We buy by open tender for a region's public hospitals, whose stores move small goods in bins on driverless vehicles. We need a storage and retrieval cobot cell: a robot arm on a vertical lift, with a stand for one bin, bolted onto such a vehicle.

1. Volume is 100 cells a year. It is a premium product; price counts after uptime.
2. It handles our open-fronted bins, 175 x 140 x 105 mm and up to 4 kg full. The grip at the closed end is a pocket 11 mm deep, 116 mm wide and 14 mm high, open from below. Payload at the tool face is 5 kg, bin holder included.
3. It serves racks from 200 to 1,300 mm above the vehicle's top and up to 250 mm beyond its long side, and finds each place within 3 mm, with the bin full or empty.
4. The lift runs at 250 mm/s or more.
5. The vehicle's top is 700 x 850 mm. M8 bolts come up through it, centred: two long rows 447 mm apart, at ±92.5 and ±352.5 mm; two short rows 719 mm apart, at ±120 mm. All but the arm stays within the top and under 1,150 mm high. Mass is 85 kg at most.
6. Our cabinet supplies 48 V DC, 970 W in all, and 24 V DC for sensors. The arm's 30 A circuit cannot take energy back; the lift's 10 A circuit can.
7. Staff work beside it without a fence. It must notice contact, leave finger room at the lift's ends (ISO 13854) and hold its load when power fails.
8. Use is indoors, with dust and cleaning splashes; the arm meets IP54.
9. Tools fit ISO 9409-1-50-4-M6. The arm's foot fits four M8 bolts and two 8 mm pins on a 132 mm circle.
10. Our technicians replace wearing parts of the lift's drive and of the brakes with hand tools, the arm staying on.
11. The maker is a machine-building shop. Its deburring drum takes pieces up to 300 mm.

# The design

**Reach, and what it asks of the joints**

The racks span 1,100 mm of height, but the cell may stand only 1,150 mm high, and carriage, stops and pulleys take much of that. A SCARA would keep the bin level with fewer axes, but it gets its height mainly from the lift, which can't travel 1,100 mm in that room. A six-axis arm makes up the rest and can also turn back to the stand. I choose six axes and hang the foot sideways on the carriage, so that the arm swings up, down and outward. The price is that axis 1 now carries weight too.

The upper arm is 425 mm and the forearm 392 mm, 817 mm to the wrist. The upper switch stops the lift with axis 1 at 783 mm. For a place at 1,300 mm the tool's axis must come to about 1,410 mm, because the bin's floor hangs 90 mm below it and needs some lift. With the wrist's 100 mm offset turned upward, the wrist must rise 527 mm, which leaves √(817² − 527²) = 624 mm outward. With 162 mm at the base and 100 mm at the tool, the tool face is 886 mm from the foot's face. The vehicle's edge is at 470 mm, so I reach about 415 mm beyond it.

A 4 kg bin has its middle about 132 mm in front of the tool face, so at full stretch it loads the shoulder with 39 N × 1.05 m = 41 N m. I estimate another 60 to 65 N m for the arm and head. At the elbow the bin alone gives 39 × 0.62 = 24 N m, and at the wrist 39 × 0.23 = 9 N m. I therefore take two joint sizes: three large ones rated 120 N m and three small ones rated 14 N m. One size throughout would hang needless mass at the far end.

Both sizes share one layout: frameless motor, strain wave gear of 101 to 1 and crossed roller bearing. The large motor gives 2.4 × 101 × 0.7 = 170 N m and the small one 0.42 × 101 × 0.7 = 30 N m, so the gears, good for 140 and 14 N m, are the limit. Planetary gears would be cheaper, but their backlash is magnified by a metre of arm, and they leave less room for a hollow shaft. Power and bus run through that shaft from board to board, so no cable hangs outside the arm. Each joint has one encoder on the motor and one on the output; an 18-bit step of the output is 0.02 mm at the tool.

The joints' housings are A356, sand cast over one core and then bored. The most used one is needed 200 times a year, too few for a die, and its closed room with a side port would waste most of a solid block. The tubes are turned 6061. At the upper tube's waist, 84 mm outside and 77 mm inside, 105 N m gives 6 N/mm². V clamps join the large links, and radial screws join the wrists and the elbow bend to the forearm. Rubber bands, PTFE rings and foam gaskets close the gaps. The moulded PC-ABS caps, 300 of each size a year, are where I do pay for moulds.

**Holding still without power**

A friction brake that held the joint directly would be large. Instead a spring lifts a pin into a six-lobed star on the motor, and a solenoid pushes it clear while there is power. In a large joint the star is squeezed between two friction rings by 300 N, so it slips at 300 × 0.0225 m × 2 × 0.2 = 2.7 N m, about 270 N m at the joint. That holds the arm, but the gear is good for 140 N m, and a small one for 14 against 45: whether both survive a hard stop is to be asked of their maker, or the wave springs must be weaker. The motor can turn up to 60° before a lobe meets the pin, which is 0.6° at the joint: a full-stretch arm may sag about 10 mm from the shoulder alone.

The arm's supply can't take energy back, so a brake chopper lies across it in the frame. At 52 V its 1.5 ohm take 52² / 1.5 = 1,800 W.

**A lift that carries a moment**

A screw with 5 mm lead would hold by itself but needs 3,000 rpm for 250 mm/s. An AT5 belt on 24-tooth pulleys moves 120 mm a turn, so 300 mm/s takes 150 rpm, and a power-off brake in the gear motor holds it. The belt's ends meet in a clamp on the carriage. Jack screws raise the idler's housing, and shims keep it there.

Four guide blocks, 200 mm apart in height, run on two 20 mm rails. I take sliding liners over balls, because they run dry in dust. They cost force: at full reach the liners bear an estimated 1,750 N in all, so lifting takes 317 + 0.2 × 1,750 = 667 N. The motor gives 13.5 N m / 19.1 mm = 707 N. That margin is thin.

The column is a 30 mm aluminium plate, 16 kg. A steel plate of equal stiffness would be 21 mm thick and weigh 33 kg, and the cell would pass 85 kg. The column is bolted into a welded frame of 3 mm bent sheet, whose feet hold twelve M8 rivet nuts for the vehicle's bolts. Column, deck, beams, backing bar, the lift's cover and the stand's posts and bars don't fit the deburring drum, so their edges are broken on the router.

The arm's cable climbs in an energy chain beside the column and enters the foot from below. At each end of travel a steel flag trips a sensor 12 mm before the rubber buffers. The buffers stand on posts that keep 30 mm free between carriage and end plate.

**A hook instead of a gripper**

A powered gripper adds mass, wiring and a way to drop a bin when power fails. The grip is open from below, so a printed hook can rise into it: its lip is 10.4 mm thick for the 11 mm pocket. Four screws carry it. The bin's 3.4 N m over 8 mm of leverage pulls each with about 110 N. Printed PETG creeps, so how long its threads bear that is to be tested; nuts could replace them. The head also holds a camera, its computer and a fan. It is closed all round against splashes: a clear pane covers the lens, silicone seals the cover's rim and the back round the tool flange, and the fan only stirs the air inside. PETG printing suits 100 a year and lets the hook change with the bin. The stand is slotted profile, so its shelf can be moved.

On a bare shelf a bin would slide as soon as the vehicle brakes above about 0.1 g. An aluminium edge, 10 mm high, therefore stands round three sides of the bin's foot, with 2 mm of play and a 3 mm bevel to lead the bin in. It holds the bin when the vehicle brakes along its length. With its middle 52 mm up and 68 mm from either side, the bin then tips only at 68 / 52 = 1.31 g, more than wheels on a floor can brake. The fourth side is open, so that the arm can draw the bin out in one slanting pull. A bin can still slide off there in a sharp bend; a stop that lets the arm's pull pass is to be worked out.

**Building and servicing it**

Each joint is filled from the output end with motor, gear and flange, then from the cap end with brake, sensors and board. The brake chopper and the stand's posts go into the bare frame while it can lie on its side; column, rails, belt and carriage follow. The arm is then joined link by link from the foot. For a brake, the cap, the board, its posts and the cable tube's grommet come off, one set screw is slackened and the sensor plate lifts away. For a belt, the lift's cover is drawn out upward through the carriage. The carriage could fall once the belt or the motor is off, so an M5 rod, 550 mm long, comes with the cell. It goes down through the upper end plate into the top edge of the carriage plate, and its nut holds the carriage at any height; 317 N / 14.2 mm² is only 22 N/mm² in the rod. A joint with its brake out can drop the arm, which needs a prop too. How that one suits whatever pose a stuck joint has left is to be worked out.

**Check against the tender**

- Payload 5 kg: not shown for the arm, to be tested for the lift. With 5 kg at the bin's middle the shoulder needs up to 49 × 1.05 + 65 = 116 of 120 N m without any acceleration, so the links must be weighed and the moves' torque worked out. The lift needs 667 of 707 N. Dry or dirty liners could use up the lift's margin, so it is to be tested; a higher gear ratio would widen it.
- Racks: met, about 415 mm beyond the vehicle at 1,300 mm height and more lower down.
- Within 3 mm: to be tested. At full stretch a full bin tilts the column enough to lower itself by up to 1.3 mm, not counting the rails' help; frame and joints add a share still to be worked out, for the controller to correct.
- Lift speed: met by the drive, 300 mm/s.
- Room: met. The stand's bin stays 14 mm inside the vehicle's edge, the length is 755 mm and the height 1,002 mm.
- Mass: about 76 kg estimated, to be weighed.
- Power: 400 W for the lift leaves 570 W for the arm. One large joint at full torque and speed takes nearly all of that, so the controller must plan moves to suit; to be tested.
- Contact: to be tested. The force sensor feels only what touches the head or its bin; contact elsewhere must be found from the joints' currents and encoders. How the lift, whose friction can hide a touch, notices contact is to be worked out.
- Finger room: 30 mm against 25 between carriage and end plates, but not shown once the buffers squeeze. Under the drive's peak of 1,000 N, to which the lower end adds 317 N of weight, that must stay below 5 mm, which is to be worked out. Missed at the buffers themselves: a guide block can close on a buffer's face and catch a finger there. A short guard would only move the trap to its own edge, so the lift's sides have to be closed over the whole travel; how the carriage then passes is to be worked out. Keeping the arm clear of column, deck and stand is left to the controller.
- Power failure: to be tested. The arm's brakes slip only well above its load, with the sag named above, about 20 mm with elbow and wrist; whether that counts as holding is to be asked of the buyer. The lift relies on the brake in its motor. Missed once the belt tears, for that brake then holds nothing. The carriage needs a catch that then grips a rail; its trigger and its size are to be worked out.
- IP54 for the arm: to be tested. Cleaning splashes reach the lift and the head as well. The head is therefore closed, and the lift's motor, switches, brake chopper and connector are bought to IP54 or better; the connector's terminals still need glue-lined sleeves, which aren't in the model. The closed head sheds its 3 W through about 0.025 m² of wall, which I estimate warms the air inside by 25 K; its cooling is to be tested.
- Interfaces: met. The tool face has four M6 threads and a 6 mm pin on a 50 mm circle, the foot four 8.5 mm holes and two 8 mm pin seats on 132 mm.
- Service with the arm on: planned for the lift's drive, to be tried on the first cell. Missed for the brakes until the arm has its prop.
- Price: not costed. Uptime: not shown; the lives of belt, liners and gears have to be worked out from the buyer's daily moves.

Two limits go into the operating instructions. Only weight keeps a bin on the hook, so fast moves with a bin are limited: the controller caps the rise at 0.35 m/s, where a dead stop throws the bin 0.35² / 19.6 = 0.006 m up a 14 mm lip, and keeps downward starts under 1 g. With a bin on the shelf, the vehicle must keep its sideways pull toward the shelf's open side below about 0.1 g.

The carriage's catch, the arm's prop, the guards at the lift's sides and the stop at the shelf's open side aren't yet in the model that follows. All four hold up its release.

design.py (build123d, millimetres) builds the pieces and their assembly, and ends with product, the parts list, where each made piece names the folder of its shop programs. Its other words: bodies: what moves as one, the first standing still; joins: how the copies of a body hold; joints: a tree, each at 0 in the pose drawn; stops: copies that meet at the end of a range; loops: pins that close a linkage; couples: gears, screws, belts and cables; springs: their two ends; cables: drawn only; order: each copy with the way it comes from, and how far; show: about six seconds of the product at work; stands: false if it is held, hung or bolted down; mounted: what a wall, door or bench holds; yearly: how many are made in a year; spec: the ratings, loads, sizes and flows of such a product; drives: what moves each axis; tools: tool points with their payload. Part 1 of 4:

FILE: design.py
"""Storage and retrieval cobot cell: a six-axis 5 kg arm on a belt-driven lift, with a printed bin head and a bin stand."""
import functools
import math
from dataclasses import dataclass

from build123d import *


# ---------------------------------------------------------------- arm
BASE_HEIGHT = 162.5  # mounting face to axis 2
SHOULDER_OFFSET = 137.8  # axis 1 to the upper tube
UPPER_ARM = 425
ELBOW_OFFSET = 131  # upper tube back to the forearm tube
FOREARM = 392.2
WRIST_1_OFFSET = 126.5  # forearm tube to axis 5, which so lies 133.3 beside axis 1
WRIST_2_OFFSET = 99.7
TOOL_OFFSET = 99.6
POSE = (-12.6, -90.2, 90.3, 71.7, -143.5, -1)
RATIO = 101  # flexspline held, toothed ring driven

LEAD = 0.5  # lead-in chamfer
EDGE = 0.3  # broken edge; every cut edge that a hand meets is broken so, or tumbled
SLIP = 0.04  # play of pilots and bonded seats, off the shaft
PRESS = 0.03  # interference on the motor shaft, of the cable tube and of the foot's pins
SHIM_T = 0.3  # chosen at assembly, to leave the motor shaft 0.05 of end play
BEARING_FIT = 0.01  # k5 journals; the motor shaft's outer rings slide in G6 seats, all others are pressed in M7
CONE_L = 1.9  # 15 degree lead-in for a bearing and a seal's lip
PITCH = {2: 0.4, 3: 0.5, 4: 0.7, 5: 0.8, 6: 1, 8: 1.25}
CLEAR = {2: 2.4, 3: 3.4, 4: 4.5, 5: 5.5, 6: 6.6, 8: 8.5}
RIVET_NUTS = {4: (6, 6.9, 4.7, 4.2, 8.7), 8: (11, 12, 9, 4.9, 12.9)}  # hole, head, the neck's bore; when set, the lengths of neck and nut

# brake, encoders and board stack, alike in both joint sizes
SPIGOT = 1.5  # pilots of the gear flange and the toothed ring
POST_LOW, POST_MID = 15, 14
PLATE_T, BOARD_T = 1.9, 1.6
WAVE_HIGH, WAVE_SET, FRICTION_T, STAR_T = 1.5, 0.7, 0.5, 1.52
LOBES, LOBE_W = 6, 7
PIN_PLAY, PIN_HEAD_T, PIN_STROKE, BUSH_D, BUSH_L = 0.1, 2, 3, 8, 12
SPRING_D, SPRING_WIRE, SPRING_COILS, SPRING_FITTED, SPRING_FREE = 3.5, 0.25, 18, 7, 14  # 0.26 N with the pin up, 0.45 N with it down; drawn as a tube
SOLENOID_D, SOLENOID_L, SOLENOID_THREAD, SOLENOID_PITCH = 12, 20, 5, 0.5
READER_L, READER_W, READER_T, READER_GAP, CODE_RING_T = 13, 16, 3.2, 0.2, 1.8  # a reader works at gaps of 0.1 to 0.35
READER_SCREWS = [(10, -5), (10, 5)]
READER_SHIMS = (0.3, 0.38, 0.46, 0.61, 0.76, 0.91)  # one under each reader, chosen at assembly, sets its gap
READER_SHIM = READER_SHIMS[3]
CODE_BEARING_W, CODE_FLANGE_T, CODE_FLANGE_RIM, CODE_HUB_H, SET_SCREW_L = 4, 0.8, 0.75, 10.5, 5
GUARD_T, GUARD_GAP, GUARD_EYE, GUARD_HOLE = 1, 1, 9, 6.7
CAP_WALL, CAP_BEAD, CAP_BEAD_H, CAP_LIP, CAP_RIM, CAP_DRAFT = 2, 1.3, 3.2, 1.4, 0.6, 1.2
CAP_PAD_T, CAP_PAD_W, CAP_PAD_TOP = 0.5, 42, 34  # raised field on the tall side of a wrist's cap
GASKET_T, GASKET_GAP = 3, 2
SLIDE_RING_T = 0.8
BAND_T, BAND_STRETCH, BAND_SQUEEZE = 1.2, 0.8, 0.6

# couplings between the links, under the bands
PORT_BORE, PORT_ROOM = 66, 61
NECK_D, NECK_L, NECK_SEAT, NECK_SCREWS = 73.4, 8.5, 10.5, 8  # screwed, on the wrists
V_NECK, V_RIM, V_TIP, V_ANGLE, V_LENGTH, V_PILOT = 88, 94, 2.2, 15, 5, 6  # clamped, on the large joints
DOWEL_D, DOWEL_L, DOWEL_R = 3, 8, 41.5
CLAMP_D, CLAMP_W, CLAMP_SLIT, CLAMP_SCREW_R, CLAMP_SEAT, CLAMP_POCKET = 112.6, 9.4, 2.4, 51.5, 9, 7.4


@dataclass
class Socket:
    """A side-entry board socket with its plug in. Its origin is the plug's end, where the wires leave along X."""
    piece: str
    size: tuple
    legs: tuple = ()  # x, y and hole


POWER = Socket("Power contact", (13, 4.5, 4.8), ((-11.5, 0, 1.5), (-8.5, 0, 1.5)))  # one to a wire, so that a finished lead passes the cable tubes
SMALL_SOCKETS = {pins: Socket(f"{use} socket", (7.2, wide, 4.4))  # each pin-out has a pin count of its own, so that no lead fits where it would do harm
                 for pins, use, wide in ((2, "Bus", 5.8), (3, "Brake", 7), (4, "Head", 8.3), (5, "Tool lead", 9.5), (6, "Signal", 10.8))}
BUS, BRAKE, HEAD_SUPPLY, TOOL_LEAD, SIGNAL = SMALL_SOCKETS.values()
WIRE_Z, BUS_WIRE, LINK_Y, LINK_PITCH, LINK_SPLAY, BEND_RATIO = 2.4, 1.6, -4.3, 6.2, 20, 3.3


class Large:
    """Joint of axes 1 to 3. Z runs to the cap, X out of the side port; they cross at the origin."""
    name = "Large"
    r, port_r, skirt, blend = 58, 57, -58.5, 9
    seam, seam_angle, cap_top, cap_round = 47, 12, 67.5, 10
    gear_size, gear_d, gear_pcd, screws, m = 25, 110, 102, 12, 4
    ring_d, ring_pcd, ring_z, ring_w, teeth_d = 85, 77, -53, 10, 64
    race_w, brim_t, rim_t, gear_screw, ring_screw = 19.5, 3, 5.5, 35, 25
    shaft_d, shaft_bore, wave_bore, bearing, bearing_d, bearing_w, seal_d, seal_w = 25, 18, 28.5, 6805, 37, 7, 32, 4
    stator_d, stack, winding, air_d, rotor_bore, stator_rim = 85, 23, 5.5, 63, 51, 2.2
    flange_d, face, flange_end, ring_screw_seat = 100, -64.5, -70.5, -60
    tube_d, tube_bore = 16, 13
    hub_room, brake_d, clip_t, clip_groove, star_root, star_tip = 45, 40, 1.75, 37.5, 26, 45
    pin_d, pin_head, pin_shank, pin_r, pin_angle = 5, 10, 15, 47.5, 180
    waves, wave_t, wave_force = 5, 0.5, 300  # the star slips at 2.7 N m, 270 N m at the joint
    motor_code, output_code, code_bearing, code_journal, code_seat = (39, 26), (44, 30), "F6704", 20, 27
    reader_rs, reader_angles, set_screw_angle = (14.5, 16), (250, 290), 203
    post_r, post_angles, post_top, flat = 50.5, (45, 135, 225, 315), 8, 43
    window = (14, -1, 30)  # half width, bottom, top
    wire, phase_wire, phase_y, phase_pitch = 2.8, 2, 8, 3.5
    motor_socket = Socket("Large motor socket", (23, 15.5, 5.3), (*((-21.5, y, 1.9) for y in (-3.5, 0, 3.5)), (-11.5, -6.5, 1), (-11.5, 6.5, 1)))
    link_x, link_reach, motor_at, brake_at = 42, 14, (42, 14.5, 0), (-42, 16, 270)


class Small:
    """Joint of axes 4 to 6."""
    name = "Small"
    r, port_r, skirt, blend = 38, 37.4, -44.5, 9
    seam, seam_angle, cap_top, cap_round = 27.5, 21, 56, 11
    gear_size, gear_d, gear_pcd, screws, m = 14, 70, 64, 8, 3
    ring_d, ring_pcd, ring_z, ring_w, teeth_d = 50, 44, -42, 6, 36
    race_w, brim_t, rim_t, gear_screw, ring_screw = 13.5, 2.5, 4, 25, 20
    shaft_d, shaft_bore, wave_bore, bearing, bearing_d, bearing_w, seal_d, seal_w = 17, 11, 19.5, 6803, 26, 5, 23, 3
    stator_d, stack, winding, air_d, rotor_bore, stator_rim = 50, 14, 4, 35, 26, 1.6
    flange_d, face, flange_end, ring_screw_seat = PORT_BORE - SLIP, -45.5, -56, -50
    tube_d, tube_bore = 10, 8
    hub_room, brake_d, clip_t, clip_groove, star_root, star_tip = 18, 25, 1.2, 23.9, 20, 26.6
    pin_d, pin_head, pin_shank, pin_r, pin_angle = 4, 8, 12, 28.5, 135
    waves, wave_t, wave_force = 3, 0.4, 75  # the star slips at 0.45 N m, 45 N m at the joint
    motor_code, output_code, code_bearing, code_journal, code_seat = (24.5, 15), (34, 20), "F6701", 12, 18
    reader_rs, reader_angles, set_screw_angle = (9.5, 11), (233, 273), 203
    post_r, post_angles, post_top, flat = 30.3, (60, 180, 300), 6, 25
    window = (11, -3, 26)
    wire, phase_wire, phase_y, phase_pitch = 1.6, 1.4, 6.2, 2.5
    motor_socket = Socket("Small motor socket", (19, 8.5, 7), (*((-18, y, 1.2) for y in (-2.5, 0, 2.5)), (-10.82, -2.5, 1.7), (-10.82, 2.5, 1.7)))
    link_x, link_reach, motor_at, brake_at = 21, 9, (24, 10, 0), (-25.2, -7.5, 90)


def polar(r, angle):
    return r * math.cos(math.radians(angle)), r * math.sin(math.radians(angle))


LINK = [("plus", POWER, -1), ("bus", BUS, 0), ("ground", POWER, 1)]


def wire_pitch(j):
    return (j.wire + BUS_WIRE) / 2 + 0.3


def centre_link(j, angle=0):
    """Three sockets, each of which faces the place where its wire goes into the cable tube."""
    sockets = {}
    for pole, kind, side in LINK:
        way = angle - side * LINK_SPLAY
        end = Vector(polar(side * wire_pitch(j), angle + 90)) - Vector(polar(j.link_reach + 2 * (kind is BUS), way))
        sockets[f"centre {pole}"] = (kind, (end.X, end.Y, way))
    return sockets


for j in (Large, Small):  # heights along the joint's axis, from the output to the cap
    j.race_z = j.ring_z + j.ring_w + 1
    j.brim_z = j.race_z + j.race_w
    j.rim_z = j.brim_z + j.brim_t
    j.seat = j.rim_z + j.rim_t
    j.bearing_seat = j.bearing_d + BEARING_FIT
    j.front_bearing = j.ring_z - LEAD - j.bearing_w
    j.rear_bearing = j.seat - j.seal_w - j.bearing_w
    j.stack_z = j.seat + SPIGOT + 1 + j.winding
    j.rotor_z, j.rotor_l = j.stack_z - 2, j.stack + 4
    j.deck = j.stack_z + j.stack + j.winding - 1.5
    j.wave_z = j.deck + 1.6
    j.star_z = j.wave_z + WAVE_HIGH + FRICTION_T
    j.clip_z = j.star_z + STAR_T + FRICTION_T
    j.pin_z = j.star_z - 1 - PIN_HEAD_T  # under the pin's head, brake released
    j.plate_z = j.deck + POST_LOW
    j.motor_code_z = j.plate_z - READER_SHIM - READER_T - READER_GAP - CODE_RING_T
    j.output_code_z = j.plate_z + PLATE_T + READER_SHIM + READER_T + READER_GAP
    j.shaft_top = j.motor_code_z - 2
    j.hub_top = j.plate_z + PLATE_T + CODE_HUB_H
    j.board_z = j.plate_z + PLATE_T + POST_MID
    j.boss_z = j.board_z + BOARD_T + j.post_top
    j.room_r, j.skirt_bore, j.ledge_d = j.r - 3.5, j.gear_d + 0.03, j.stator_d - 2 * j.stator_rim + 1
    j.tube_top, j.tube_seat = j.hub_top + 0.5, j.front_bearing - j.seal_w - j.flange_end - 2
    j.tube_l = j.tube_top - j.flange_end - 1
    j.riser, j.reader_riser, j.wire_z = j.room_r - 2.5, j.room_r - 4, j.board_z + BOARD_T + WIRE_Z
    j.seam_plane = Plane(Location((0, 0, j.seam), (0, -j.seam_angle, 0)))
    j.sockets = {  # kind, and x, y and turn on the drive board
        **{f"port {pole}": (kind, (j.link_x, LINK_Y + side * LINK_PITCH, 0)) for pole, kind, side in LINK},
        **centre_link(j), "motor": (j.motor_socket, j.motor_at), "brake": (BRAKE, j.brake_at),
        **{f"{use} encoder": (SIGNAL, (*polar(j.reader_riser - 5, angle), angle)) for use, angle in zip(("motor", "output"), j.reader_angles)}}

SECTIONS = 14  # of a side port's loft
TUBE_PORT = 65  # joint axis to the end of each side port
BASE_PORT = SHOULDER_OFFSET + Large.face
SHORT_PORT = WRIST_2_OFFSET + Small.face
LONG_PORT = WRIST_1_OFFSET + Small.face

FOOT_D, FOOT_RIM, FOOT_H, FOOT_ROOM = 149, 13, BASE_HEIGHT + Large.face, 110
FOOT_PCD, FOOT_SEAT, FOOT_PIN, FOOT_PIN_DEPTH, FOOT_SLOT, FOOT_TURN = 132, 14, 8, 8.5, (10, 8.03), -22.5
SCOOP_AT, SCOOP_R, SCOOP_FLARE = 67.8, 10, 30
FOOT_TOP_R, EARTH_Z, EARTH_ANGLE = Large.port_r + 0.5, 30, -30
GLAND_Z, GLAND_SEAT, GLAND_SPOT, FOOT_PLUG_L = 24, 69, 23, 24
UPPER_TUBE_D, UPPER_TUBE_BORE, UPPER_TUBE_L, TUBE_REGISTER = 84, 77, UPPER_ARM - 2 * TUBE_PORT, 78
BEND_FACE, BEND_END, BEND_D, BEND_WALL = ELBOW_OFFSET + Large.face, 76, 95, 4.5
BEND_NECK, BEND_NECK_L, BEND_BORE, BEND_SEAT = 92.6, 11, 83, 13
FORE_TUBE_D, FORE_TUBE_BORE, FORE_TUBE_ROOM, FORE_ROOM_L = 75, 57, 68, 170
FORE_TUBE_L = FOREARM - BEND_END - SHORT_PORT

# tool face to ISO 9409-1-50-4-M6; Z is out of the face
TOOL_D, ISO_D, ISO_BOSS, ISO_PCD, ISO_RECESS, ISO_DEPTH, ISO_PIN = 75, 63, 6.5, 50, 31.5, 6.2, 6
TOOL_BACK = -TOOL_OFFSET - Small.face
TOOL_FLANGE_T, SENSOR_D, SENSOR_T, WEB_T, TOOL_POST, TOOL_BOARD_D = 12.6, 60, 10, 5, 5, 49
SENSOR_HUB, SENSOR_HUB_PCD, SENSOR_RIM_PCD = 44, 39, 53  # the force sensor measures between its hub and its rim
RELIEF_D, RELIEF_DEEP = 47, 0.5  # in the web, so that only the sensor's rim bears on it
WEB_BACK = -TOOL_FLANGE_T - SENSOR_T - WEB_T
TOOL_SOCKET_Z, TOOL_FLAT, TOOL_FLAT_W = -36, 34.5, 12
SOCKET_COLLAR, SOCKET_L, DUST_CAP_D, DUST_CAP_L = 2, 9, 10, 8.5
TOOL_SOCKETS = {**centre_link(Small, 90), "tool": (TOOL_LEAD, (10, 10, 270)), "sensor": (SIGNAL, (-17, -0.5, 180)), "head": (HEAD_SUPPLY, (*polar(21, 130), 130))}
TOOL_WAY = 8  # for the head's supply, under the head

# ---------------------------------------------------------------- head: X to its left, Y up, Z out of the tool face
HEAD_W, HEAD_LOW, HEAD_HIGH, HEAD_DEEP, HEAD_WALL, HEAD_BACK, HEAD_COVER = 72, -37, 52, 41, 3, 8, 3
WING_X, WING_LOW, WING_HIGH = 55, 5, 47
TOWER_W, TOWER_TOP, LENS_Y = 28, 80, 65
FAN_Y, FAN_SIZE, FAN_T, FAN_HOLES, COVER_BOSS = 31, 35, 10, 29, 4.5
PANE_D, PANE_T = 14, 1  # before the camera
HOOK_LOW, HOOK_THROAT, HOOK_TOP, HOOK_DEEP, HOOK_LIP = -28, -12, 2, 18, 10.4
COMPUTER_Z, COMPUTER_SIZE, COMPUTER_HOLES = 17, (56, 65), (49, 58)
CAMERA_SIZE, CAMERA_HOLES, SLEEVE_D = (21, 16), 16, 10

# ---------------------------------------------------------------- lift, deck and stand, in the product's frame
AXIS_Z = 606  # axis 1 as the carriage stands; the foot's face is at x = 0
BEAM_H, BEAM_FOOT, BEAM_NOTCH, DECK_T = 130, 40, 10, 3.04
DECK = BEAM_H + DECK_T
DECK_X, DECK_Y = (-362, 138), (-600, 155)
COLUMN_X, COLUMN_T, COLUMN_W, COLUMN_FOOT, COLUMN_TOP = 88, 30, 220, 7, 921
FRAME_X = (DECK_X[0], COLUMN_X + COLUMN_T + DECK_T)
LONG_BEAM, END_BEAM = DECK_Y[1] - DECK_Y[0], FRAME_X[1] - FRAME_X[0] - 2 * DECK_T
MOUNT_INSET, MOUNT_SPANS = 18, {LONG_BEAM: (705, 185), END_BEAM: (240,)}  # for the vehicle's M8 bolts
COLUMN_BOLTS = [(y, z) for y in (-90, -30, 30, 90) for z in (22, 115)]
HATCH_Y, HATCH_Z, HATCH_SIZE, HATCH_SCREWS, CONNECTOR_Y, CONNECTOR_SCREWS = -280, 62.5, (75, 255), (45, 280), -50, 70
CHOPPER_Y, CHOPPER_SIZE, CHOPPER_SCREWS, CHOPPER_PLUG, CHOPPER_LEADS = -480, (100, 60, 26), (80, 40), (16, 12, 9), 14  # inside the column's beam
KEY_WINDOW, KEY_WINDOW_Z = 13, 10  # round the bend of the column's beam, under each of the stand's screws
SIDE_HOLE_D, SIDE_HOLE_Y = 22, 115
SIDE_HOLE = (sum(DECK_Y) / 2 - SIDE_HOLE_Y, BEAM_H / 2)  # along the side beam from its middle, and up from its foot
END_X, END_T, COVER_T, COVER_L = 13, 18, 1.9, COLUMN_TOP - DECK - 1
PANEL_R = 2  # corners of deck and lift cover
LIFT_X, LIFT_MID = 53, (DECK + COLUMN_TOP) / 2  # plane of rails and pulleys
RAIL_Y, RAIL_D, RAIL_FOOT, RAIL_PITCH, RAIL_SCREWS, RAIL_SCREW_Y = 95, 20, 5, 105, 7, 18
RAIL_SEAT, RAIL_WEB, RAIL_TOE, RAIL_PLAY = 1, 6, 27, (0.1, 1)  # the first rail's seat is the datum; the second rail is set by the carriage
RAIL_L = COLUMN_TOP - DECK - 2 * END_T  # the end plates bear on the rails, which so carry the belt's pull
BLOCK_L, BLOCK_W, BLOCK_BACK = 45, 38, 14  # a brake stop of the arm puts 1350 N sideways on a block, and pulls it off its rail with 850 N
BLOCK_MOUTH, LINER_D, LINER_PLAY = 9, 23, 0.08
CARRIAGE_Z, CARRIAGE_W, CARRIAGE_H = AXIS_Z - 22, 248, 200
ADAPTER_T, RIB_W, RIB_H, CARRIAGE_T = 10, 12, 4.5, 10
CARRIAGE_BACK = ADAPTER_T + RIB_H + CARRIAGE_T
HANGER_X, HANGER_Y = CARRIAGE_BACK - CARRIAGE_T / 2, 65  # for service, an M5 rod of 550 hangs the carriage from the upper end plate
TONGUE_W, TONGUE_L = 208, BLOCK_L  # carries the lower guide blocks
BUFFER_D, BUFFER_H, BUFFER_POST, BUFFER_X = 15, 10, 20, -20  # 30 stay free between carriage and end plate: ISO 13854 asks 25 for a finger
END_ROOM = END_T + BUFFER_POST + BUFFER_H
LIFT_RANGE = (DECK + END_ROOM + TONGUE_L - CARRIAGE_Z + CARRIAGE_H / 2, COLUMN_TOP - END_ROOM - CARRIAGE_Z - CARRIAGE_H / 2)
BOX_X, BOX_Y, BOX_H, BOX_R, BOX_AXIS, BOX_LIP = 56, 60, 77, 4, 50, 24  # pulley housings
BOX_POCKET, BOX_POCKET_H, BELT_WINDOW = (48, 38, 10), 73, (48, 32, 7)
BOX_WINDOW, BOX_WINDOW_Z, BOX_WINDOW_DEEP, BOX_RECESS, AXLE_HOLE = (62, 26, 4), 35, 6, (44, 1), (6, 8)  # on the idler
BELT_PITCH, PULLEY_TEETH, PULLEY_D, BELT_W, BELT_BACK, BELT_TOOTH = 5, 24, 37, 25, 1.5, 1.2  # AT5
BELT_TEETH = PULLEY_TEETH + math.ceil(2 * (COLUMN_TOP - DECK + 2 * BOX_AXIS) / BELT_PITCH)  # 380: 4.1 mm slack with the idler's housing down on its plate
BELT_SHIM, BELT_LEAF, BELT_LEAVES = 3.42, 0.3, 3  # under that housing they stretch the belt 4.6 mm, to 1060 N; a leaf more or less is 140 N
IDLER_RISE = BELT_SHIM + BELT_LEAVES * BELT_LEAF
AXLE_D, AXLE_HUB, AXLE_BEARING_D, AXLE_BEARING_W, AXLE_DRIVE = 12, 15, 28, 8, 36
MOTOR_D, MOTOR_L, MOTOR_FLANGE, MOTOR_SCREWS = 52, 222, 8.5, 44
ANCHOR_Y, ANCHOR_W, ANCHOR_H, ANCHOR_R, ANCHOR_SUNK = -75, 50, 90, 7, 2
ANCHOR_T, ANCHOR_POCKET = LIFT_X - PULLEY_D / 2 - BELT_BACK - CARRIAGE_BACK + ANCHOR_SUNK, (ANCHOR_W + 1, ANCHOR_H + 0.2, ANCHOR_R)
FLAG_X, FLAG_L, FLAG_T, FLAG_GAP = (-3, 32), 55, 1.52, 2  # steel flags on the outer side of the first rail's blocks
FLAG_SCREWS, FLAG_SLOT = [(2, -14.5), (2, 14.5)], 5
LIMIT_LEAD = 12  # a flag reaches the middle of its sensor's face this far ahead of the buffers; from 300 mm/s the lift stops in 8
LIMIT_REACH = (COLUMN_TOP - DECK + FLAG_L - BLOCK_L) / 2 - END_ROOM - LIMIT_LEAD
SENSOR_SIZE, SENSING_D, SENSING_H, SENSING_Z = (19, 12, 36), 10, 1, -5  # the sensing face looks away from the rail and stands proud of the column
SENSOR_Y = FLAG_GAP + SENSING_H + (SENSOR_SIZE[1] - BLOCK_W) / 2 - RAIL_Y
SENSOR_ZS = [LIFT_MID + side * LIMIT_REACH - SENSING_Z for side in (-1, 1)]
GROOVE_Y, GROOVE_W, GROOVE_DEEP = -107, 3.2, 6.5  # for their leads
CHAIN_Y, CHAIN_W, CHAIN_T, CHAIN_X, CHAIN_END_X = -146, 36, 22, 82, -17
CHAIN_PITCH, CHAIN_LINKS, CHAIN_KINK = 28, 33, 30
CHAIN_END_Z, CHAIN_END_L, CHAIN_SCREWS, CHAIN_FOOT = CARRIAGE_Z - 79, 35, 18, 26
ANGLE_T, ANGLE_FOOT, ANGLE_H = 1.9, 26, 33
PROFILE, SLOT, STAND_X, STAND_Y, STAND_SPAN, STAND_TOP = 25, 6.2, 111.5, -370, 315, 880
BACKING = (25, 410, 10)  # flat bar under the posts
BAR_TOPS = (390, 631, STAND_TOP)
BRACKET_W, BRACKET_T, BRACKET_HOLE = 22, 3.5, 15
SHELF_X, SHELF_W, SHELF_T, SHELF_SCREWS, SHELF_HOLE_INSET = (39, 194), 202, 3.04, 170, 12
SHELF_EDGE_T, SHELF_ROOM, SHELF_BEVEL = 10, (138, 144), 3  # round three sides of the bin's foot, with 2 of play; open toward the arm
BIN_X, BIN_L, BIN_W, BIN_H, BIN_NOSE, BIN_GRIP = 51, 132, 136, 104, 32, 11

UP, DOWN = (Align.CENTER, Align.CENTER, Align.MIN), (Align.CENTER, Align.CENTER, Align.MAX)
FLIP = Rot(180, 0, 0)
TO_X, FROM_X, TO_Y, FROM_Y = Rot(0, 90, 0), Rot(0, -90, 0), Rot(-90, 0, 0), Rot(90, 0, 0)  # Z along +X, -X, +Y, -Y


# ================================================================ features
def turn(angle):
    return Rot(0, 0, angle)


def lift(z):
    return Pos(0, 0, z)


def circle_of(count, d, z, start=0.0):
    return [Pos(*polar(d / 2, start + 360 * k / count), z) for k in range(count)]


def around(count, d, z):
    """Places on a round face, looking outward."""
    return [turn(360 * k / count) * Pos(d / 2, 0, z) * TO_X for k in range(count)]


def facing(way, spots):
    return [spot * way for spot in spots]


def corners(points):
    """An outline as (u, v, radius of the arc that leads here). A third number at a corner is its chamfer, or if negative its radius."""
    out = []
    for before, (u, v, *size), after in zip([points[-1], *points], points, [*points[1:], points[0]]):
        if not size:
            out.append((u, v, 0))
            continue
        a, b = ((Vector(p[:2]) - Vector(u, v)).normalized() for p in (before, after))
        back = size[0] if size[0] > 0 else -size[0] / math.tan(math.radians(a.get_angle(b)) / 2)
        radius = 0 if size[0] > 0 else math.copysign(size[0], a.cross(b).Z)
        out += [(u + a.X * back, v + a.Y * back, 0), (u + b.X * back, v + b.Y * back, radius)]
    return out


def outline(points, plane=Plane.XZ):
    path = corners(points)
    with BuildSketch(plane) as sketch:
        with BuildLine():
            for a, b in zip([path[-1], *path], path):
                RadiusArc(a[:2], b[:2], b[2]) if b[2] else Line(a[:2], b[:2])
        make_face()
    return sketch.sketch


def ring_profile(outer, bore, z0, z1, edge=0.0):
    cut = (edge,) if edge else ()
    inside = cut if bore else ()
    return [(bore / 2, z0, *inside), (outer / 2, z0, *cut), (outer / 2, z1, *cut), (bore / 2, z1, *inside)]


def ring(outer, bore, z0, z1, edge=0.0, mode=Mode.ADD):
    revolve(outline(ring_profile(outer, bore, z0, z1, edge)), Axis.Z, mode=mode)


def block(xs, ys, zs, mode=Mode.ADD):
    with Locations(tuple(sum(span) / 2 for span in (xs, ys, zs))):
        Box(*(abs(b - a) for a, b in (xs, ys, zs)), mode=mode)


def both(width):
    return -width / 2, width / 2


@dataclass
class Holes:
    """A pattern of like holes. Each spot lies on the face and looks out of it."""
    name: str
    spots: list
    d: float
    depth: float
    pitch: float = 0  # tapped
    ream: bool = False
    through: bool = False
    flat: bool = False  # flat floor
    spare: float = 0  # drilled on under the reamer
    sink: float = 0  # countersink's diameter
    bore: tuple = ()  # counterbore's diameter and depth

    @property
    def drill(self):
        return round(self.d - self.pitch + 0.001, 1) if self.pitch else round(self.d - 0.2, 1) if self.ream else self.d

    @property
    def drilled(self):
        return self.depth + (0 if self.through else 3 * self.pitch + self.spare)


def tapped(name, spots, m, depth, **more):
    return Holes(name, spots, m, depth, pitch=PITCH[m], **more)


def clear(name, spots, m, depth, **more):
    return Holes(name, spots, CLEAR[m], depth, through=True, **more)


def drill(*patterns):
    for holes in patterns:
        with Locations(*holes.spots):
            Cylinder(holes.d / 2, holes.depth, align=DOWN, rotation=(0, 0, 40), mode=Mode.SUBTRACT)
            if holes.drilled > holes.depth:
                Cylinder(holes.drill / 2, holes.drilled, align=DOWN, mode=Mode.SUBTRACT)
            if holes.sink:
                Cone(holes.d / 4, holes.sink / 2, holes.sink / 2 - holes.d / 4, align=DOWN, rotation=(0, 0, 40), mode=Mode.SUBTRACT)
            if holes.bore:
                Cylinder(holes.bore[0] / 2, holes.bore[1], align=DOWN, mode=Mode.SUBTRACT)


def make_ring(outer, bore, height, edge=0.0):
    with BuildPart() as piece:
        ring(outer, bore, 0, height, edge)
    return piece.part


def v_width(r):
    return V_TIP + (V_RIM / 2 - r) * math.tan(math.radians(V_ANGLE))


def v_rim(face, way):
    """One half of a clamped coupling, from its face to the shoulder behind the neck; the face looks along way."""
    return [(V_RIM / 2, face, EDGE), (V_RIM / 2, face - way * V_TIP), (V_NECK / 2, face - way * v_width(V_NECK / 2)), (V_NECK / 2, face - way * V_LENGTH)]


def dowel_hole(face, pressed):
    """The dowel only clocks the coupling; the pilot centres it."""
    return Holes("dowel", [face * Pos(DOWEL_R, 0, 0)], DOWEL_D + (-0.02 if pressed else 0.2), DOWEL_L / 2 + (0 if pressed else 0.5), ream=pressed)


def neck_holes(end):
    """Countersunk holes round a wrist port; end lies on the port's end face and looks out of it."""
    return clear("coupling screws", [end * s for s in around(NECK_SCREWS, NECK_D, -NECK_L / 2)], 3, 4.5, sink=7.1)


# ================================================================ joint housings and caps
PORT_PLANE = Plane(origin=(0, 0, 0), x_dir=(0, 0, 1), z_dir=(0, 1, 0))  # radius and distance along the side port


def port_shoulder(j, port):
    return port - (V_LENGTH if j is Large else NECK_L)


def port_skin(j, shoulder):
    """The side port, which flows from its round shoulder into the barrel."""
    def saddle(t, rim=None):
        points = []
        for k in range(48):
            a = math.tau * k / 48 + math.pi / 2
            a -= 0.3 * math.sin(2 * a)
            reach = math.hypot(shoulder, j.port_r * math.cos(a)) - j.r
            radius = rim or j.port_r + (j.blend * math.sin(a) ** 2 * reach / (reach + 6) - 0.5) * t ** 4
            y = radius * math.cos(a)
            x = -5 if rim else math.sqrt((j.r + reach * (1 - t) ** 2 - 0.25 * t) ** 2 - y * y)
            points.append(Vector(x, y, radius * math.sin(a)))
        return Wire([Edge.make_spline(points, periodic=True, parameters=list(range(49)))])
    rings, tip = [saddle(k / SECTIONS) for k in range(SECTIONS + 1)], saddle(1, rim=10)
    faces = [*Shell.make_loft(rings).faces(), *Shell.make_loft([rings[-1], tip], ruled=True).faces(), Face(rings[0]), Face(tip)]
    return Solid(Shell(faces))


@functools.cache
def housing_skin(j, port, stock=0):
    with BuildPart() as skin:
        Cylinder(j.r, 4 * j.r, rotation=(0, 0, 180))
        add(port_skin(j, port_shoulder(j, port)))
        split(bisect_by=j.seam_plane.offset(stock), keep=Keep.BOTTOM)
        split(bisect_by=Plane.XY.offset(j.skirt - stock), keep=Keep.TOP)
    return skin.part


def port_profile(j, port):
    shoulder = port_shoulder(j, port)
    if j is Small:
        return [(0, shoulder), (0, port), (NECK_D / 2, port), (NECK_D / 2, shoulder)]
    if port == TUBE_PORT:  # a pilot for the upper tube
        pilot = (TUBE_REGISTER - SLIP) / 2
        return [(0, shoulder), (0, port + 3), (pilot, port + 3, LEAD), (pilot, port), *v_rim(port, 1)]
    return [(0, shoulder), (0, port), *v_rim(port, 1)]


def port_seat_profile(j, port):
    floor = port - (V_PILOT + 1 if j is Large else NECK_SEAT)
    return [(0, floor), (PORT_BORE / 2, floor), (PORT_BORE / 2, port - LEAD), (PORT_BORE / 2 + LEAD, port), (0, port)]


def cable_way(j, reach):
    """The cored room in the side port, and its window to the electronics."""
    half, low, high = j.window
    with BuildPart() as way:
        with BuildSketch(Plane.YZ.offset(j.r + 0.5)):
            Circle(PORT_ROOM / 2)
        extrude(amount=reach - j.r)
        with BuildSketch(Plane.YZ.offset(j.stator_d / 2 + 3.5)):
            with Locations((0, (low + high) / 2)):
                RectangleRounded(2 * half, high - low, 5)
        extrude(amount=15)
        with BuildSketch(Plane.YZ.offset(j.air_d / 2)):  # the motor's leads leave under the brake
            with Locations((0, (j.stack_z + j.stack - 1 + high) / 2)):
                RectangleRounded(2 * half, high - j.stack_z - j.stack + 1, 3)
        extrude(amount=(j.stator_d - j.air_d) / 2 + 5)
    return way.part


def gear_spots(j, z):
    return circle_of(j.screws, j.gear_pcd, z, 180 / j.screws)


def post_spots(j, z):
    return [Pos(*polar(j.post_r, angle), z) * turn(angle) for angle in j.post_angles]


def brake_spot(j, z):
    return Pos(*polar(j.pin_r, j.pin_angle), z)


def housing_holes(j, port):
    end, pin, guided = Pos(port, 0, 0) * TO_X, [brake_spot(j, j.deck)], j.deck - j.pin_z + j.pin_shank
    holes = [tapped("gear screws", facing(FLIP, gear_spots(j, j.seat)), j.m, j.race_z + j.gear_screw - j.seat + 1.5), tapped("posts", post_spots(j, j.deck), 3, 7)]
    if j is Small:
        return [*holes, neck_holes(end), Holes("brake pin", pin, j.pin_d, guided + 1, ream=True, flat=True, spare=SPRING_FITTED - 1)]
    return [*holes, dowel_hole(end, True), Holes("brake bush", pin, BUSH_D - 0.02, BUSH_L, ream=True, flat=True, spare=1),
            Holes("brake spring", facing(lift(-BUSH_L), pin), j.pin_d + 0.2, guided + SPRING_FITTED - BUSH_L, flat=True)]


def make_housing(j, port):
    with BuildPart() as housing:
        add(housing_skin(j, port))
        revolve(outline(port_profile(j, port), PORT_PLANE), Axis.X)
        for r, mouth, floor in ((j.skirt_bore / 2, j.skirt, j.seat), (j.stator_d / 2, j.seat, j.stack_z + j.stack)):  # seats of gear and stator
            revolve(outline([(0, mouth), (r + LEAD, mouth), (r, mouth + LEAD), (r, floor), (0, floor)]), Axis.Z, mode=Mode.SUBTRACT)
        ring(j.ledge_d, 0, j.stack_z, j.deck, mode=Mode.SUBTRACT)  # end windings
        ring(2 * j.room_r, 0, j.deck, j.cap_top, mode=Mode.SUBTRACT)  # brake and electronics
        add(cable_way(j, port + 5), mode=Mode.SUBTRACT)
        if port != TUBE_PORT:
            revolve(outline(port_seat_profile(j, port), PORT_PLANE), Axis.X, mode=Mode.SUBTRACT)
        drill(*housing_holes(j, port))
    return housing.part


def cap_dome(j, inset):
    low = j.seam - j.r * math.tan(math.radians(j.seam_angle)) - 3
    r, top = j.r - inset, j.cap_top - inset
    shoulder = r - (top - low) * math.tan(math.radians(CAP_DRAFT))
    return outline([(0, low), (r, low), (shoulder, top - 1.2, inset - j.cap_round), (j.r / 3, top, -4 * j.r), (0, top)])


def cap_screw_pockets(j, width, z, draft, mode):
    """Round-ended pockets from each screw out through the cap's side."""
    for spot in post_spots(j, z):
        with BuildSketch(Plane(spot)) as pocket:
            with Locations((6, 0)):
                SlotCenterToCenter(12, width)
        extrude(pocket.sketch, amount=12, taper=-draft, mode=mode)


def cap_bead(j, inset, height):
    with BuildPart() as bead:
        with Locations(lift(j.seam)):
            Cone(j.r + CAP_BEAD + 0.3 - inset, j.r + CAP_BEAD - 0.7 - inset, 50)
        split(bisect_by=j.seam_plane.offset(height), keep=Keep.BOTTOM)
    return bead.part


def cap_pad(j):
    half = CAP_PAD_W / 2
    with BuildPart() as pad:
        revolve(cap_dome(j, -CAP_PAD_T), Axis.Z)
        extrude(outline([(-half, 0), (half, 0), (half - 2, CAP_PAD_TOP, -2), (2 - half, CAP_PAD_TOP, -2)], Plane.YZ), amount=2 * j.r, dir=(-1, 0, 0), mode=Mode.INTERSECT)
    return pad.part


@functools.cache
def cap_outside(j):
    with BuildPart() as outside:
        revolve(cap_dome(j, 0), Axis.Z)
        if j is Small:
            add(cap_pad(j))
        cap_screw_pockets(j, 6.6, j.boss_z + 1.5, 3, Mode.SUBTRACT)
        add(cap_bead(j, 0, CAP_RIM + CAP_BEAD_H))
        split(bisect_by=j.seam_plane.offset(CAP_RIM), keep=Keep.TOP)
    return outside.part


@functools.cache
def cap_inside(j):
    with BuildPart() as inside:
        revolve(cap_dome(j, CAP_WALL), Axis.Z)
        cap_screw_pockets(j, 9.6, j.boss_z, 3, Mode.SUBTRACT)
        add(cap_bead(j, CAP_LIP, GASKET_GAP))  # rebate for the gasket
    return inside.part


def cap_holes(j):
    return clear("cap screws", post_spots(j, j.boss_z + 1.5), 3, 1.5)


def make_cap(j):
    with BuildPart() as cap:
        add(cap_outside(j))
        add(cap_inside(j), mode=Mode.SUBTRACT)
        drill(cap_holes(j))
    return cap.part


def make_gasket(j):
    stretch = 1 / math.cos(math.radians(j.seam_angle))
    with BuildPart() as gasket:
        with BuildSketch():
            Ellipse((j.r - 0.7) * stretch, j.r - 0.7)
            Ellipse(j.room_r * stretch, j.room_r, mode=Mode.SUBTRACT)
        extrude(amount=GASKET_T)
    return gasket.part


def band_sizes(seat, width):
    """Drawn slack. A band is stretched onto its seat, and presses the slide ring against the housing."""
    return seat + 2 * BAND_T, seat - BAND_STRETCH, width + BAND_SQUEEZE


def make_band(seat, width):
    return make_ring(*band_sizes(seat, width))


def make_slide_ring(j):
    return make_ring(2 * j.r - 0.4, round(j.flange_d) + 0.4, SLIDE_RING_T)


def clamp_profile():
    bore, floor = V_NECK / 2 + 0.5, V_RIM / 2 + 0.4
    return [(bore, -CLAMP_W / 2, EDGE), (CLAMP_D / 2, -CLAMP_W / 2, EDGE), (CLAMP_D / 2, CLAMP_W / 2, EDGE), (bore, CLAMP_W / 2, EDGE),
            (bore, v_width(bore)), (floor, v_width(floor)), (floor, -v_width(floor)), (bore, -v_width(bore))]


def clamp_holes():
    return [clear("screw", [Pos(CLAMP_SCREW_R, CLAMP_SEAT, 0) * TO_Y], 4, CLAMP_SEAT - CLAMP_SLIT / 2),
            tapped("thread", [Pos(-CLAMP_SCREW_R, CLAMP_SLIT / 2, 0) * FROM_Y], 4, 8)]


def make_clamp_half():
    with BuildPart() as clamp:
        revolve(outline(clamp_profile()), Axis.Z)
        split(bisect_by=Plane.ZX.offset(CLAMP_SLIT / 2), keep=Keep.TOP)
        with BuildSketch(Plane.ZX.offset(CLAMP_SEAT)):  # pocket for the screw's head, open to the outside
            with Locations((0, CLAMP_SCREW_R + 4)):
                SlotCenterToCenter(8, CLAMP_POCKET, rotation=90)
        extrude(amount=CLAMP_D / 4, mode=Mode.SUBTRACT)
        drill(*clamp_holes())
    return clamp.part


# ================================================================ made parts inside a joint
def gear_flange_profile(j):
    hub, pilot, top = j.bearing_d / 2 + 3, (j.stator_d - SLIP) / 2, j.seat + SPIGOT
    return [(j.bearing_seat / 2, j.rear_bearing, EDGE), (hub, j.rear_bearing, LEAD), (hub, j.rim_z), (j.gear_d / 2 - 0.2, j.rim_z, EDGE),
            (j.gear_d / 2 - 0.2, j.seat, EDGE), (pilot, j.seat), (pilot, top, EDGE), (j.shaft_d / 2 + 1, top, EDGE), (j.shaft_d / 2 + 1, j.seat),
            (j.seal_d / 2, j.seat), (j.seal_d / 2, j.seat - j.seal_w, EDGE), (j.bearing_seat / 2, j.seat - j.seal_w)]


def gear_flange_holes(j):
    return [clear("gear screws", gear_spots(j, j.seat), j.m, j.rim_t)]


def make_gear_flange(j):
    with BuildPart() as flange:
        revolve(outline(gear_flange_profile(j)), Axis.Z)
        drill(*gear_flange_holes(j))
    return flange.part


def output_flange_profile(j):
    seal, top, pilot = j.front_bearing - j.seal_w, j.ring_z + SPIGOT, (PORT_BORE - SLIP) / 2
    coupling = [(pilot, j.face), *v_rim(j.face, -1), (j.flange_d / 2, j.face + V_LENGTH, EDGE)] if j is Large else []
    return [(j.tube_bore / 2, j.flange_end, LEAD), (pilot, j.flange_end, LEAD), *coupling, (j.flange_d / 2, top, LEAD),
            (j.ring_d / 2, top, EDGE), (j.ring_d / 2, j.ring_z), (j.bearing_seat / 2, j.ring_z, EDGE), (j.bearing_seat / 2, j.front_bearing - SHIM_T),
            (j.seal_d / 2, j.front_bearing - SHIM_T, EDGE), (j.seal_d / 2, seal), (j.shaft_d / 2 + 1, seal), (j.shaft_d / 2 + 1, seal - 1),
            (j.tube_d / 2, seal - 1, EDGE), (j.tube_d / 2, j.flange_end + 1), (j.tube_bore / 2, j.flange_end + 1)]


def ring_spots(j, z):
    return facing(FLIP, circle_of(j.screws, j.ring_pcd, z, 180 / j.screws))


def output_flange_holes(j):
    face = j.face if j is Large else j.flange_end
    screws = clear("ring screws", ring_spots(j, face), j.m, j.ring_z - face, bore=(1.5 * j.m + 1.5, j.ring_screw_seat - face))
    if j is Large:
        return [screws, dowel_hole(lift(face) * FLIP, False)]
    return [screws, tapped("coupling screws", around(NECK_SCREWS, PORT_BORE, j.face - NECK_L / 2), 3, 7.5)]


def make_output_flange(j):
    with BuildPart() as flange:
        revolve(outline(output_flange_profile(j)), Axis.Z)
        drill(*output_flange_holes(j))
    return flange.part


def motor_shaft_profile(j):
    low, collar = j.front_bearing - j.seal_w - 0.5, j.ring_z + LEAD + j.ring_w
    journal, wave, hub = (j.shaft_d + BEARING_FIT) / 2, (j.wave_bore + PRESS) / 2, (j.shaft_d - 1 + PRESS) / 2
    return [(j.shaft_bore / 2, low), (hub, low), (journal, low + CONE_L), (journal, j.ring_z - LEAD), (wave, j.ring_z - LEAD, EDGE), (wave, collar),
            (j.wave_bore / 2 + 2, collar, EDGE), (j.wave_bore / 2 + 2, collar + 2, EDGE), (j.wave_bore / 2, collar + 2),
            (j.wave_bore / 2, j.rear_bearing), (journal, j.rear_bearing), (journal, j.rotor_z - CONE_L), (hub, j.rotor_z),
            (hub, j.shaft_top, LEAD), (j.shaft_bore / 2, j.shaft_top)]


def make_motor_shaft(j):
    with BuildPart() as shaft:
        revolve(outline(motor_shaft_profile(j)), Axis.Z)
    return shaft.part


def rotor_hub_profile(j):
    """Pressed on cold until its inner shoulder meets the shaft's end."""
    bore, seat, brake, code = (j.shaft_d - 1) / 2, (j.rotor_bore - SLIP) / 2, j.brake_d / 2, (j.motor_code[1] - SLIP) / 2
    collar, top, groove, web = max(seat + 2, brake + 4.5), j.motor_code_z + CODE_RING_T, j.clip_z + j.clip_t, j.rotor_z + j.rotor_l - 3
    return [(j.hub_room / 2, j.rotor_z, EDGE), (seat, j.rotor_z, LEAD), (seat, j.rotor_z + j.rotor_l), (collar, j.rotor_z + j.rotor_l), (collar, j.wave_z, EDGE),
            (brake, j.wave_z), (brake, j.clip_z - 0.1), (j.clip_groove / 2, j.clip_z - 0.1), (j.clip_groove / 2, groove), (brake, groove),
            (brake, j.motor_code_z, EDGE), (code, j.motor_code_z), (code, top, EDGE), (j.shaft_bore / 2 + 0.5, top), (j.shaft_bore / 2 + 0.5, j.shaft_top),
            (bore, j.shaft_top), (bore, web, EDGE), (j.hub_room / 2, web)]


def make_rotor_hub(j):
    with BuildPart() as hub:
        revolve(outline(rotor_hub_profile(j)), Axis.Z)
    return hub.part


def cable_tube_profile(j):
    foot, shank = (j.tube_d + PRESS) / 2, (j.tube_d - SLIP / 2) / 2
    return [(j.tube_bore / 2, 0, EDGE), (foot, 0, EDGE), (foot, j.tube_seat), (shank, j.tube_seat + 1), (shank, j.tube_l, EDGE), (j.tube_bore / 2, j.tube_l, EDGE)]


def make_cable_tube(j):
    with BuildPart() as tube:
        revolve(outline(cable_tube_profile(j)), Axis.Z)
    return tube.part


def encoder_hub_profile(j):
    """It runs in a bearing of its own; the shoulder on that bearing keeps the ring at its height."""
    shoulder, back = j.plate_z + PLATE_T + CODE_FLANGE_T, j.output_code_z + CODE_RING_T
    low, journal, seat = shoulder - CODE_BEARING_W, (j.code_journal + BEARING_FIT) / 2, (j.output_code[1] - SLIP) / 2
    return [(j.tube_d / 2, low, EDGE), (journal, low, EDGE), (journal, shoulder), (journal + 0.9, shoulder), (journal + 0.9, shoulder + 1),
            (seat, shoulder + 1, LEAD), (seat, back), (seat + 1.5, back), (seat + 1.5, j.hub_top, EDGE), (j.tube_d / 2, j.hub_top, EDGE)]


def encoder_hub_holes(j):
    collar = (j.output_code[1] - SLIP) / 2 + 1.5
    return tapped("set screw", [Pos(collar, 0, (j.output_code_z + CODE_RING_T + j.hub_top) / 2) * TO_X], 3, collar - j.tube_d / 2 + 0.5, through=True)


def make_encoder_hub(j):
    with BuildPart() as hub:
        revolve(outline(encoder_hub_profile(j)), Axis.Z)
        drill(encoder_hub_holes(j))
    return hub.part


def make_brake_star(j):
    with BuildPart() as star:
        with BuildSketch() as shape:
            Circle(j.star_root)
            with PolarLocations(j.star_tip / 2 + 2, LOBES):
                Rectangle(j.star_tip, LOBE_W)
            Circle(j.star_tip, mode=Mode.INTERSECT)
            fillet(shape.vertices().filter_by(lambda v: math.hypot(v.X, v.Y) < j.star_root + 0.1), 1.5)
            Circle(j.brake_d / 2 + 0.15, mode=Mode.SUBTRACT)
        extrude(amount=STAR_T)
    return star.part


def brake_pin_profile(j):
    shank, head = (j.pin_d - PIN_PLAY) / 2, j.pin_head / 2
    return [(0, -j.pin_shank), (shank, -j.pin_shank, 0.2), (shank, 0, -0.5), (head, 0), (head, PIN_HEAD_T, EDGE), (0, PIN_HEAD_T)]


def make_brake_pin(j):
    with BuildPart() as pin:
        revolve(outline(brake_pin_profile(j)), Axis.Z)
    return pin.part


def make_lead_guard(j):
    """A wall between the brake star and the wires. Its forks go round two posts, and its foot covers the motor's leads."""
    wall, high, sweep = j.star_tip + GUARD_GAP, POST_LOW - 0.1, j.post_angles[0]
    with BuildPart() as guard:
        section = [(j.ledge_d / 2 + 0.2, 0), (wall + GUARD_T, 0, EDGE), (wall + GUARD_T, high), (wall, high), (wall, GUARD_T), (j.ledge_d / 2 + 0.2, GUARD_T)]
        revolve(outline(section, Plane.XZ.rotated((0, 0, -sweep))), Axis.Z, 2 * sweep)
        for spot in post_spots(j, high)[::len(j.post_angles) - 1]:
            with BuildSketch(Plane(spot)):
                Circle(GUARD_EYE / 2)
                split(bisect_by=Plane.YZ.offset(1.5), keep=Keep.BOTTOM)
            extrude(amount=-high / 2)
            with Locations(spot):
                Hole(GUARD_HOLE / 2)
    return guard.part


def reader_spots(j):
    """The seats of the readers' shims: the motor's under the sensor plate, the output's on it."""
    motor, output = (turn(angle) * Pos(r, 0, 0) for r, angle in zip(j.reader_rs, j.reader_angles))
    return [motor * FLIP, lift(PLATE_T) * output]


def make_reader_shim():
    with BuildPart() as shim:
        with BuildSketch():
            RectangleRounded(READER_L, READER_W - 1, 1, align=(Align.MIN, Align.CENTER))
            with Locations(*READER_SCREWS):
                Circle(CLEAR[2] / 2, mode=Mode.SUBTRACT)
        extrude(amount=READER_SHIM)
    return shim.part


def sensor_plate_holes(j):
    screws = [(reader * Pos(*xy)).position for reader in reader_spots(j) for xy in READER_SCREWS]
    return [tapped("reader screws", [Pos(p.X, p.Y, PLATE_T) for p in screws], 2, PLATE_T, through=True),
            Holes("solenoid", [brake_spot(j, PLATE_T)], SOLENOID_THREAD, PLATE_T, pitch=SOLENOID_PITCH, through=True)]

def make_sensor_plate(j, drilled=True):
    with BuildPart() as plate:
        with BuildSketch():
            Circle(j.room_r - 0.5)
            split(bisect_by=Plane.YZ.offset(j.flat), keep=Keep.BOTTOM)  # the wires rise here
            Circle((j.code_seat - (BEARING_FIT if drilled else 0.6)) / 2, mode=Mode.SUBTRACT)
            with Locations(turn(j.reader_angles[0]) * Pos(j.reader_riser + 3, 0)):  # the motor encoder's lead
                SlotCenterToCenter(10, 4, mode=Mode.SUBTRACT)
            with Locations(*post_spots(j, 0)):
                Circle(CLEAR[3] / 2, mode=Mode.SUBTRACT)
        extrude(amount=PLATE_T)
        if drilled:
            drill(*sensor_plate_holes(j))
    return plate.part


def socket_spot(at, z=0.0):
    return Pos(*at[:2], z) * turn(at[2])


def leg_holes(sockets):
    with BuildSketch() as holes:
        for kind, at in sockets.values():
            for x, y, d in kind.legs:
                with Locations(socket_spot(at) * Pos(x, y)):
                    Circle(d / 2)
    return holes.sketch


def make_drive_board(j):
    with BuildPart() as board:
        with BuildSketch():
            Circle(j.room_r - 0.4)
            split(bisect_by=Plane.YZ.offset(j.flat), keep=Keep.BOTTOM)
            Circle(j.tube_bore / 2 + 1.5, mode=Mode.SUBTRACT)
            with Locations(*post_spots(j, 0)):
                Circle(1.6, mode=Mode.SUBTRACT)
            with Locations(turn(j.pin_angle) * Pos(j.pin_r + 5, 0)):
                SlotCenterToCenter(10, SOLENOID_D + 1, mode=Mode.SUBTRACT)
            with Locations(*[turn(angle) * Pos(j.reader_riser + 5, 0) for angle in j.reader_angles]):  # the encoders' leads
                SlotCenterToCenter(10, 4, mode=Mode.SUBTRACT)
            add(leg_holes(j.sockets), mode=Mode.SUBTRACT)
        extrude(amount=BOARD_T)
    return board.part


# ================================================================ bought parts inside a joint
def make_stator(j):
    with BuildPart() as stator:
        ring(j.stator_d - SLIP, j.air_d, 0, j.stack)
        with Locations(lift(j.stack / 2)), PolarLocations(j.air_d / 2, 18):
            Box(2.4, 1.2, j.stack, mode=Mode.SUBTRACT)  # slot mouths
    return stator.part


def make_windings(j):
    outer, inner = j.stator_d - 2 * j.stator_rim, j.air_d + 2.6
    with BuildPart() as windings:
        for z in (-j.winding, j.stack):
            ring(outer, inner, z, z + j.winding, 1)
        with Locations(lift(-j.winding), lift(j.stack + j.winding)), PolarLocations((outer + inner) / 4, 18):
            Box(outer - inner, 1, 1.5 * j.winding, mode=Mode.SUBTRACT)  # between the coils
    return windings.part


def make_rotor(j):
    outer = j.air_d - 1.2
    with BuildPart() as rotor:
        ring(outer, j.rotor_bore, 0, j.rotor_l, EDGE)
        with Locations(lift(j.rotor_l / 2)), PolarLocations(outer / 2, 20):
            Box(4, 0.5, j.rotor_l, mode=Mode.SUBTRACT)  # between the magnets
    return rotor.part


def make_flexspline(j):
    with BuildPart() as spline:
        ring(j.teeth_d - 0.2, j.teeth_d - 1.6, j.ring_z + LEAD, j.brim_z + 1.1)
        ring(j.gear_d - 2, j.teeth_d - 1.6, j.brim_z + 0.5, j.brim_z + 1.1)  # diaphragm
        ring(j.gear_d - SLIP, 2 * j.gear_pcd - j.gear_d - 2, j.brim_z, j.rim_z)
        drill(clear("gear screws", gear_spots(j, j.rim_z), j.m, j.brim_t))
    return spline.part


def make_circular_spline(j):
    with BuildPart() as spline:
        ring(j.ring_d - SLIP, j.teeth_d + 0.2, j.ring_z, j.ring_z + j.ring_w, EDGE)
        drill(clear("ring screws", ring_spots(j, j.ring_z), j.m, j.ring_w))
    return spline.part


def make_wave_generator(j):  # oval plug and thin ball bearing as one solid
    low, outer = j.ring_z + LEAD, j.teeth_d - 1.8
    with BuildPart() as plug:
        with BuildSketch(Plane.XY.offset(low)):
            Ellipse(outer / 2, outer / 2 - 0.3)
        extrude(amount=j.ring_w)
        ring(j.teeth_d + 4, j.wave_bore, low, low + j.ring_w, EDGE, Mode.INTERSECT)
        for z in (low, low + j.ring_w - 1):
            ring(outer - 2.4, outer - j.ring_w - 1, z, z + 1, mode=Mode.SUBTRACT)
    return plug.part


def make_outer_race(j):
    r, pilot, middle = j.ring_d / 2 + 1.05, (j.gear_d - SLIP) / 2, j.race_z + j.race_w / 2
    with BuildPart() as race:
        revolve(outline([(r, j.race_z), (pilot, j.race_z, EDGE), (pilot, j.brim_z, EDGE), (r, j.brim_z),
                         (r, middle + 3), (r + 3, middle), (r, middle - 3)]), Axis.Z)
        drill(clear("gear screws", gear_spots(j, j.brim_z), j.m, j.race_w))
    return race.part


def inner_race_holes(j):
    return tapped("ring screws", ring_spots(j, j.race_z - 1), j.m, 2.5 * j.m)


def make_inner_race(j):
    r, middle, bore = j.ring_d / 2 + 1, j.race_z + j.race_w / 2, j.teeth_d / 2 + 1
    with BuildPart() as race:
        revolve(outline([(bore, j.race_z - 1), (r, j.race_z - 1, EDGE), (r, middle - 3), (r + 3, middle), (r, middle + 3),
                         (r, j.brim_z - 0.5), (bore, j.brim_z - 0.5)]), Axis.Z)
        drill(inner_race_holes(j))
    return race.part


def make_bearing_ring(bore, outer, width, inner):
    face, track, ridge = (bore if inner else outer) / 2, bore / 2 + (outer - bore) / 6 + 0.05 * (not inner), width / 8
    with BuildPart() as race:
        revolve(outline([(face, 0, EDGE), (track, 0, EDGE), (track, width / 2 - ridge), (track - ridge, width / 2), (track, width / 2 + ridge),
                         (track, width, EDGE), (face, width, EDGE)]), Axis.Z)
    return race.part


def make_flanged_ring(j):
    with BuildPart() as outer:
        add(make_bearing_ring(j.code_journal, j.code_seat, CODE_BEARING_W, inner=False))
        ring(j.code_seat + 2 * CODE_FLANGE_RIM, j.code_seat - 1, CODE_BEARING_W - CODE_FLANGE_T, CODE_BEARING_W)
    return outer.part


def make_lip_seal(j):
    r, lip, w = j.seal_d / 2 + 0.04, j.shaft_d / 2 - 0.1, j.seal_w
    with BuildPart() as seal:
        revolve(outline([(lip + 0.7, 0), (r, 0, EDGE), (r, w), (r - 0.9, w), (r - 0.9, 0.9), (lip + 1.2, 0.9), (lip + 0.8, w - 0.3), (lip, w - 0.8)]), Axis.Z)
    return seal.part


def make_wave_spring(j):
    """Drawn at its free height."""
    wave = (WAVE_HIGH + WAVE_SET - j.wave_t) / 2

    def rim(r):
        return Edge.make_spline([(*polar(r, a), wave + wave * math.cos(math.radians(j.waves * a))) for a in range(0, 360, 6)], periodic=True)
    with BuildPart() as spring:
        extrude(Face.make_surface_from_curves(rim(j.brake_d / 2 + 0.25), rim(j.brake_d / 2 + 5)), amount=j.wave_t, dir=(0, 0, 1))
    return spring.part


def make_circlip(groove, thick):
    """DIN 471."""
    back = 1 + groove / 12
    with BuildPart() as clip:
        with BuildSketch():
            with Locations((-back / 4, 0)):
                Circle(groove / 2 + 0.75 * back)
            with Locations(*[(groove / 2 + 0.55 * back, side * 1.2 * back) for side in (-1, 1)]):
                Circle(0.7 * back)
                Circle(0.3 * back, mode=Mode.SUBTRACT)
            Circle(groove / 2, mode=Mode.SUBTRACT)
            with Locations((groove / 2, 0)):
                Rectangle(4 * back, 1.1 * back, mode=Mode.SUBTRACT)
        extrude(amount=thick)
    return clip.part


def make_solenoid():
    with BuildPart() as case:
        ring(SOLENOID_D, 2.1, 0, SOLENOID_L, EDGE)
        ring(SOLENOID_THREAD, 2.1, -3, 0)
        ring(6.2, 0, 2, 10 + PIN_STROKE, mode=Mode.SUBTRACT)
    return case.part


def make_solenoid_plunger():
    with BuildPart() as plunger:
        ring(2, 0, Small.pin_z + PIN_HEAD_T - Small.plate_z - PLATE_T, SOLENOID_L + 0.5)
        ring(6, 0, 2, 10)
    return plunger.part


def make_encoder_reader():
    with BuildPart() as reader:
        block((0, READER_L), both(READER_W), (0, READER_T))
        chamfer(reader.edges().filter_by(Axis.Z), 1)
        drill(clear("screws", [Pos(*xy, READER_T) for xy in READER_SCREWS], 2, READER_T))
    return reader.part


def make_grommet(hole, bore, neck):
    with BuildPart() as grommet:
        ring(hole + 4, bore, 0, 1.5, LEAD)
        ring(hole + 0.1, bore, -neck, 0.5)
    return grommet.part


def make_socket(kind):
    long, wide, high = kind.size
    with BuildPart() as socket:
        block((-long, -long / 3), both(wide), (0, high))
        block((-long / 3, 0), both(wide - 2), (0.2, high))
        block((-long / 2, -long / 4), both(wide / 3), (high - 0.6, high), Mode.SUBTRACT)  # latch
    return socket.part


def make_power_contact():
    long, wide, high = POWER.size
    with BuildPart() as contact:
        block((-long, -long / 2), both(wide), (0, high))
        with Locations(lift(WIRE_Z) * TO_X):
            Cylinder(wide / 2 - 0.1, long / 2, align=DOWN)
    return contact.part


def rivet_holes(spots, m, wall):
    hole, head, *_ = RIVET_NUTS[m]
    return Holes(f"Rivet nut M{m}", spots, hole, wall, through=True, sink=head)


def make_rivet_nut(m):  # drawn swollen to its hole, but without the collar that setting raises behind the wall
    hole, head, bore, neck, length = RIVET_NUTS[m]
    with BuildPart() as nut:
        revolve(outline([(m / 2, 0), (head / 2, 0), (hole / 2, (hole - head) / 2), (hole / 2, -length, EDGE), (m / 2, -length)]), Axis.Z)
        ring(bore, 0, -neck, 0, mode=Mode.SUBTRACT)
    return nut.part


def make_post(length, m=3, across=5.5, stud=6):
    with BuildPart() as post:
        with BuildSketch():
            RegularPolygon(across / 2, 6, major_radius=False, rotation=30)
        extrude(amount=length)
        ring(m, 0, -stud, 0)
        ring(m, 0, max(length - stud, 1), length, mode=Mode.SUBTRACT)
    return post.part
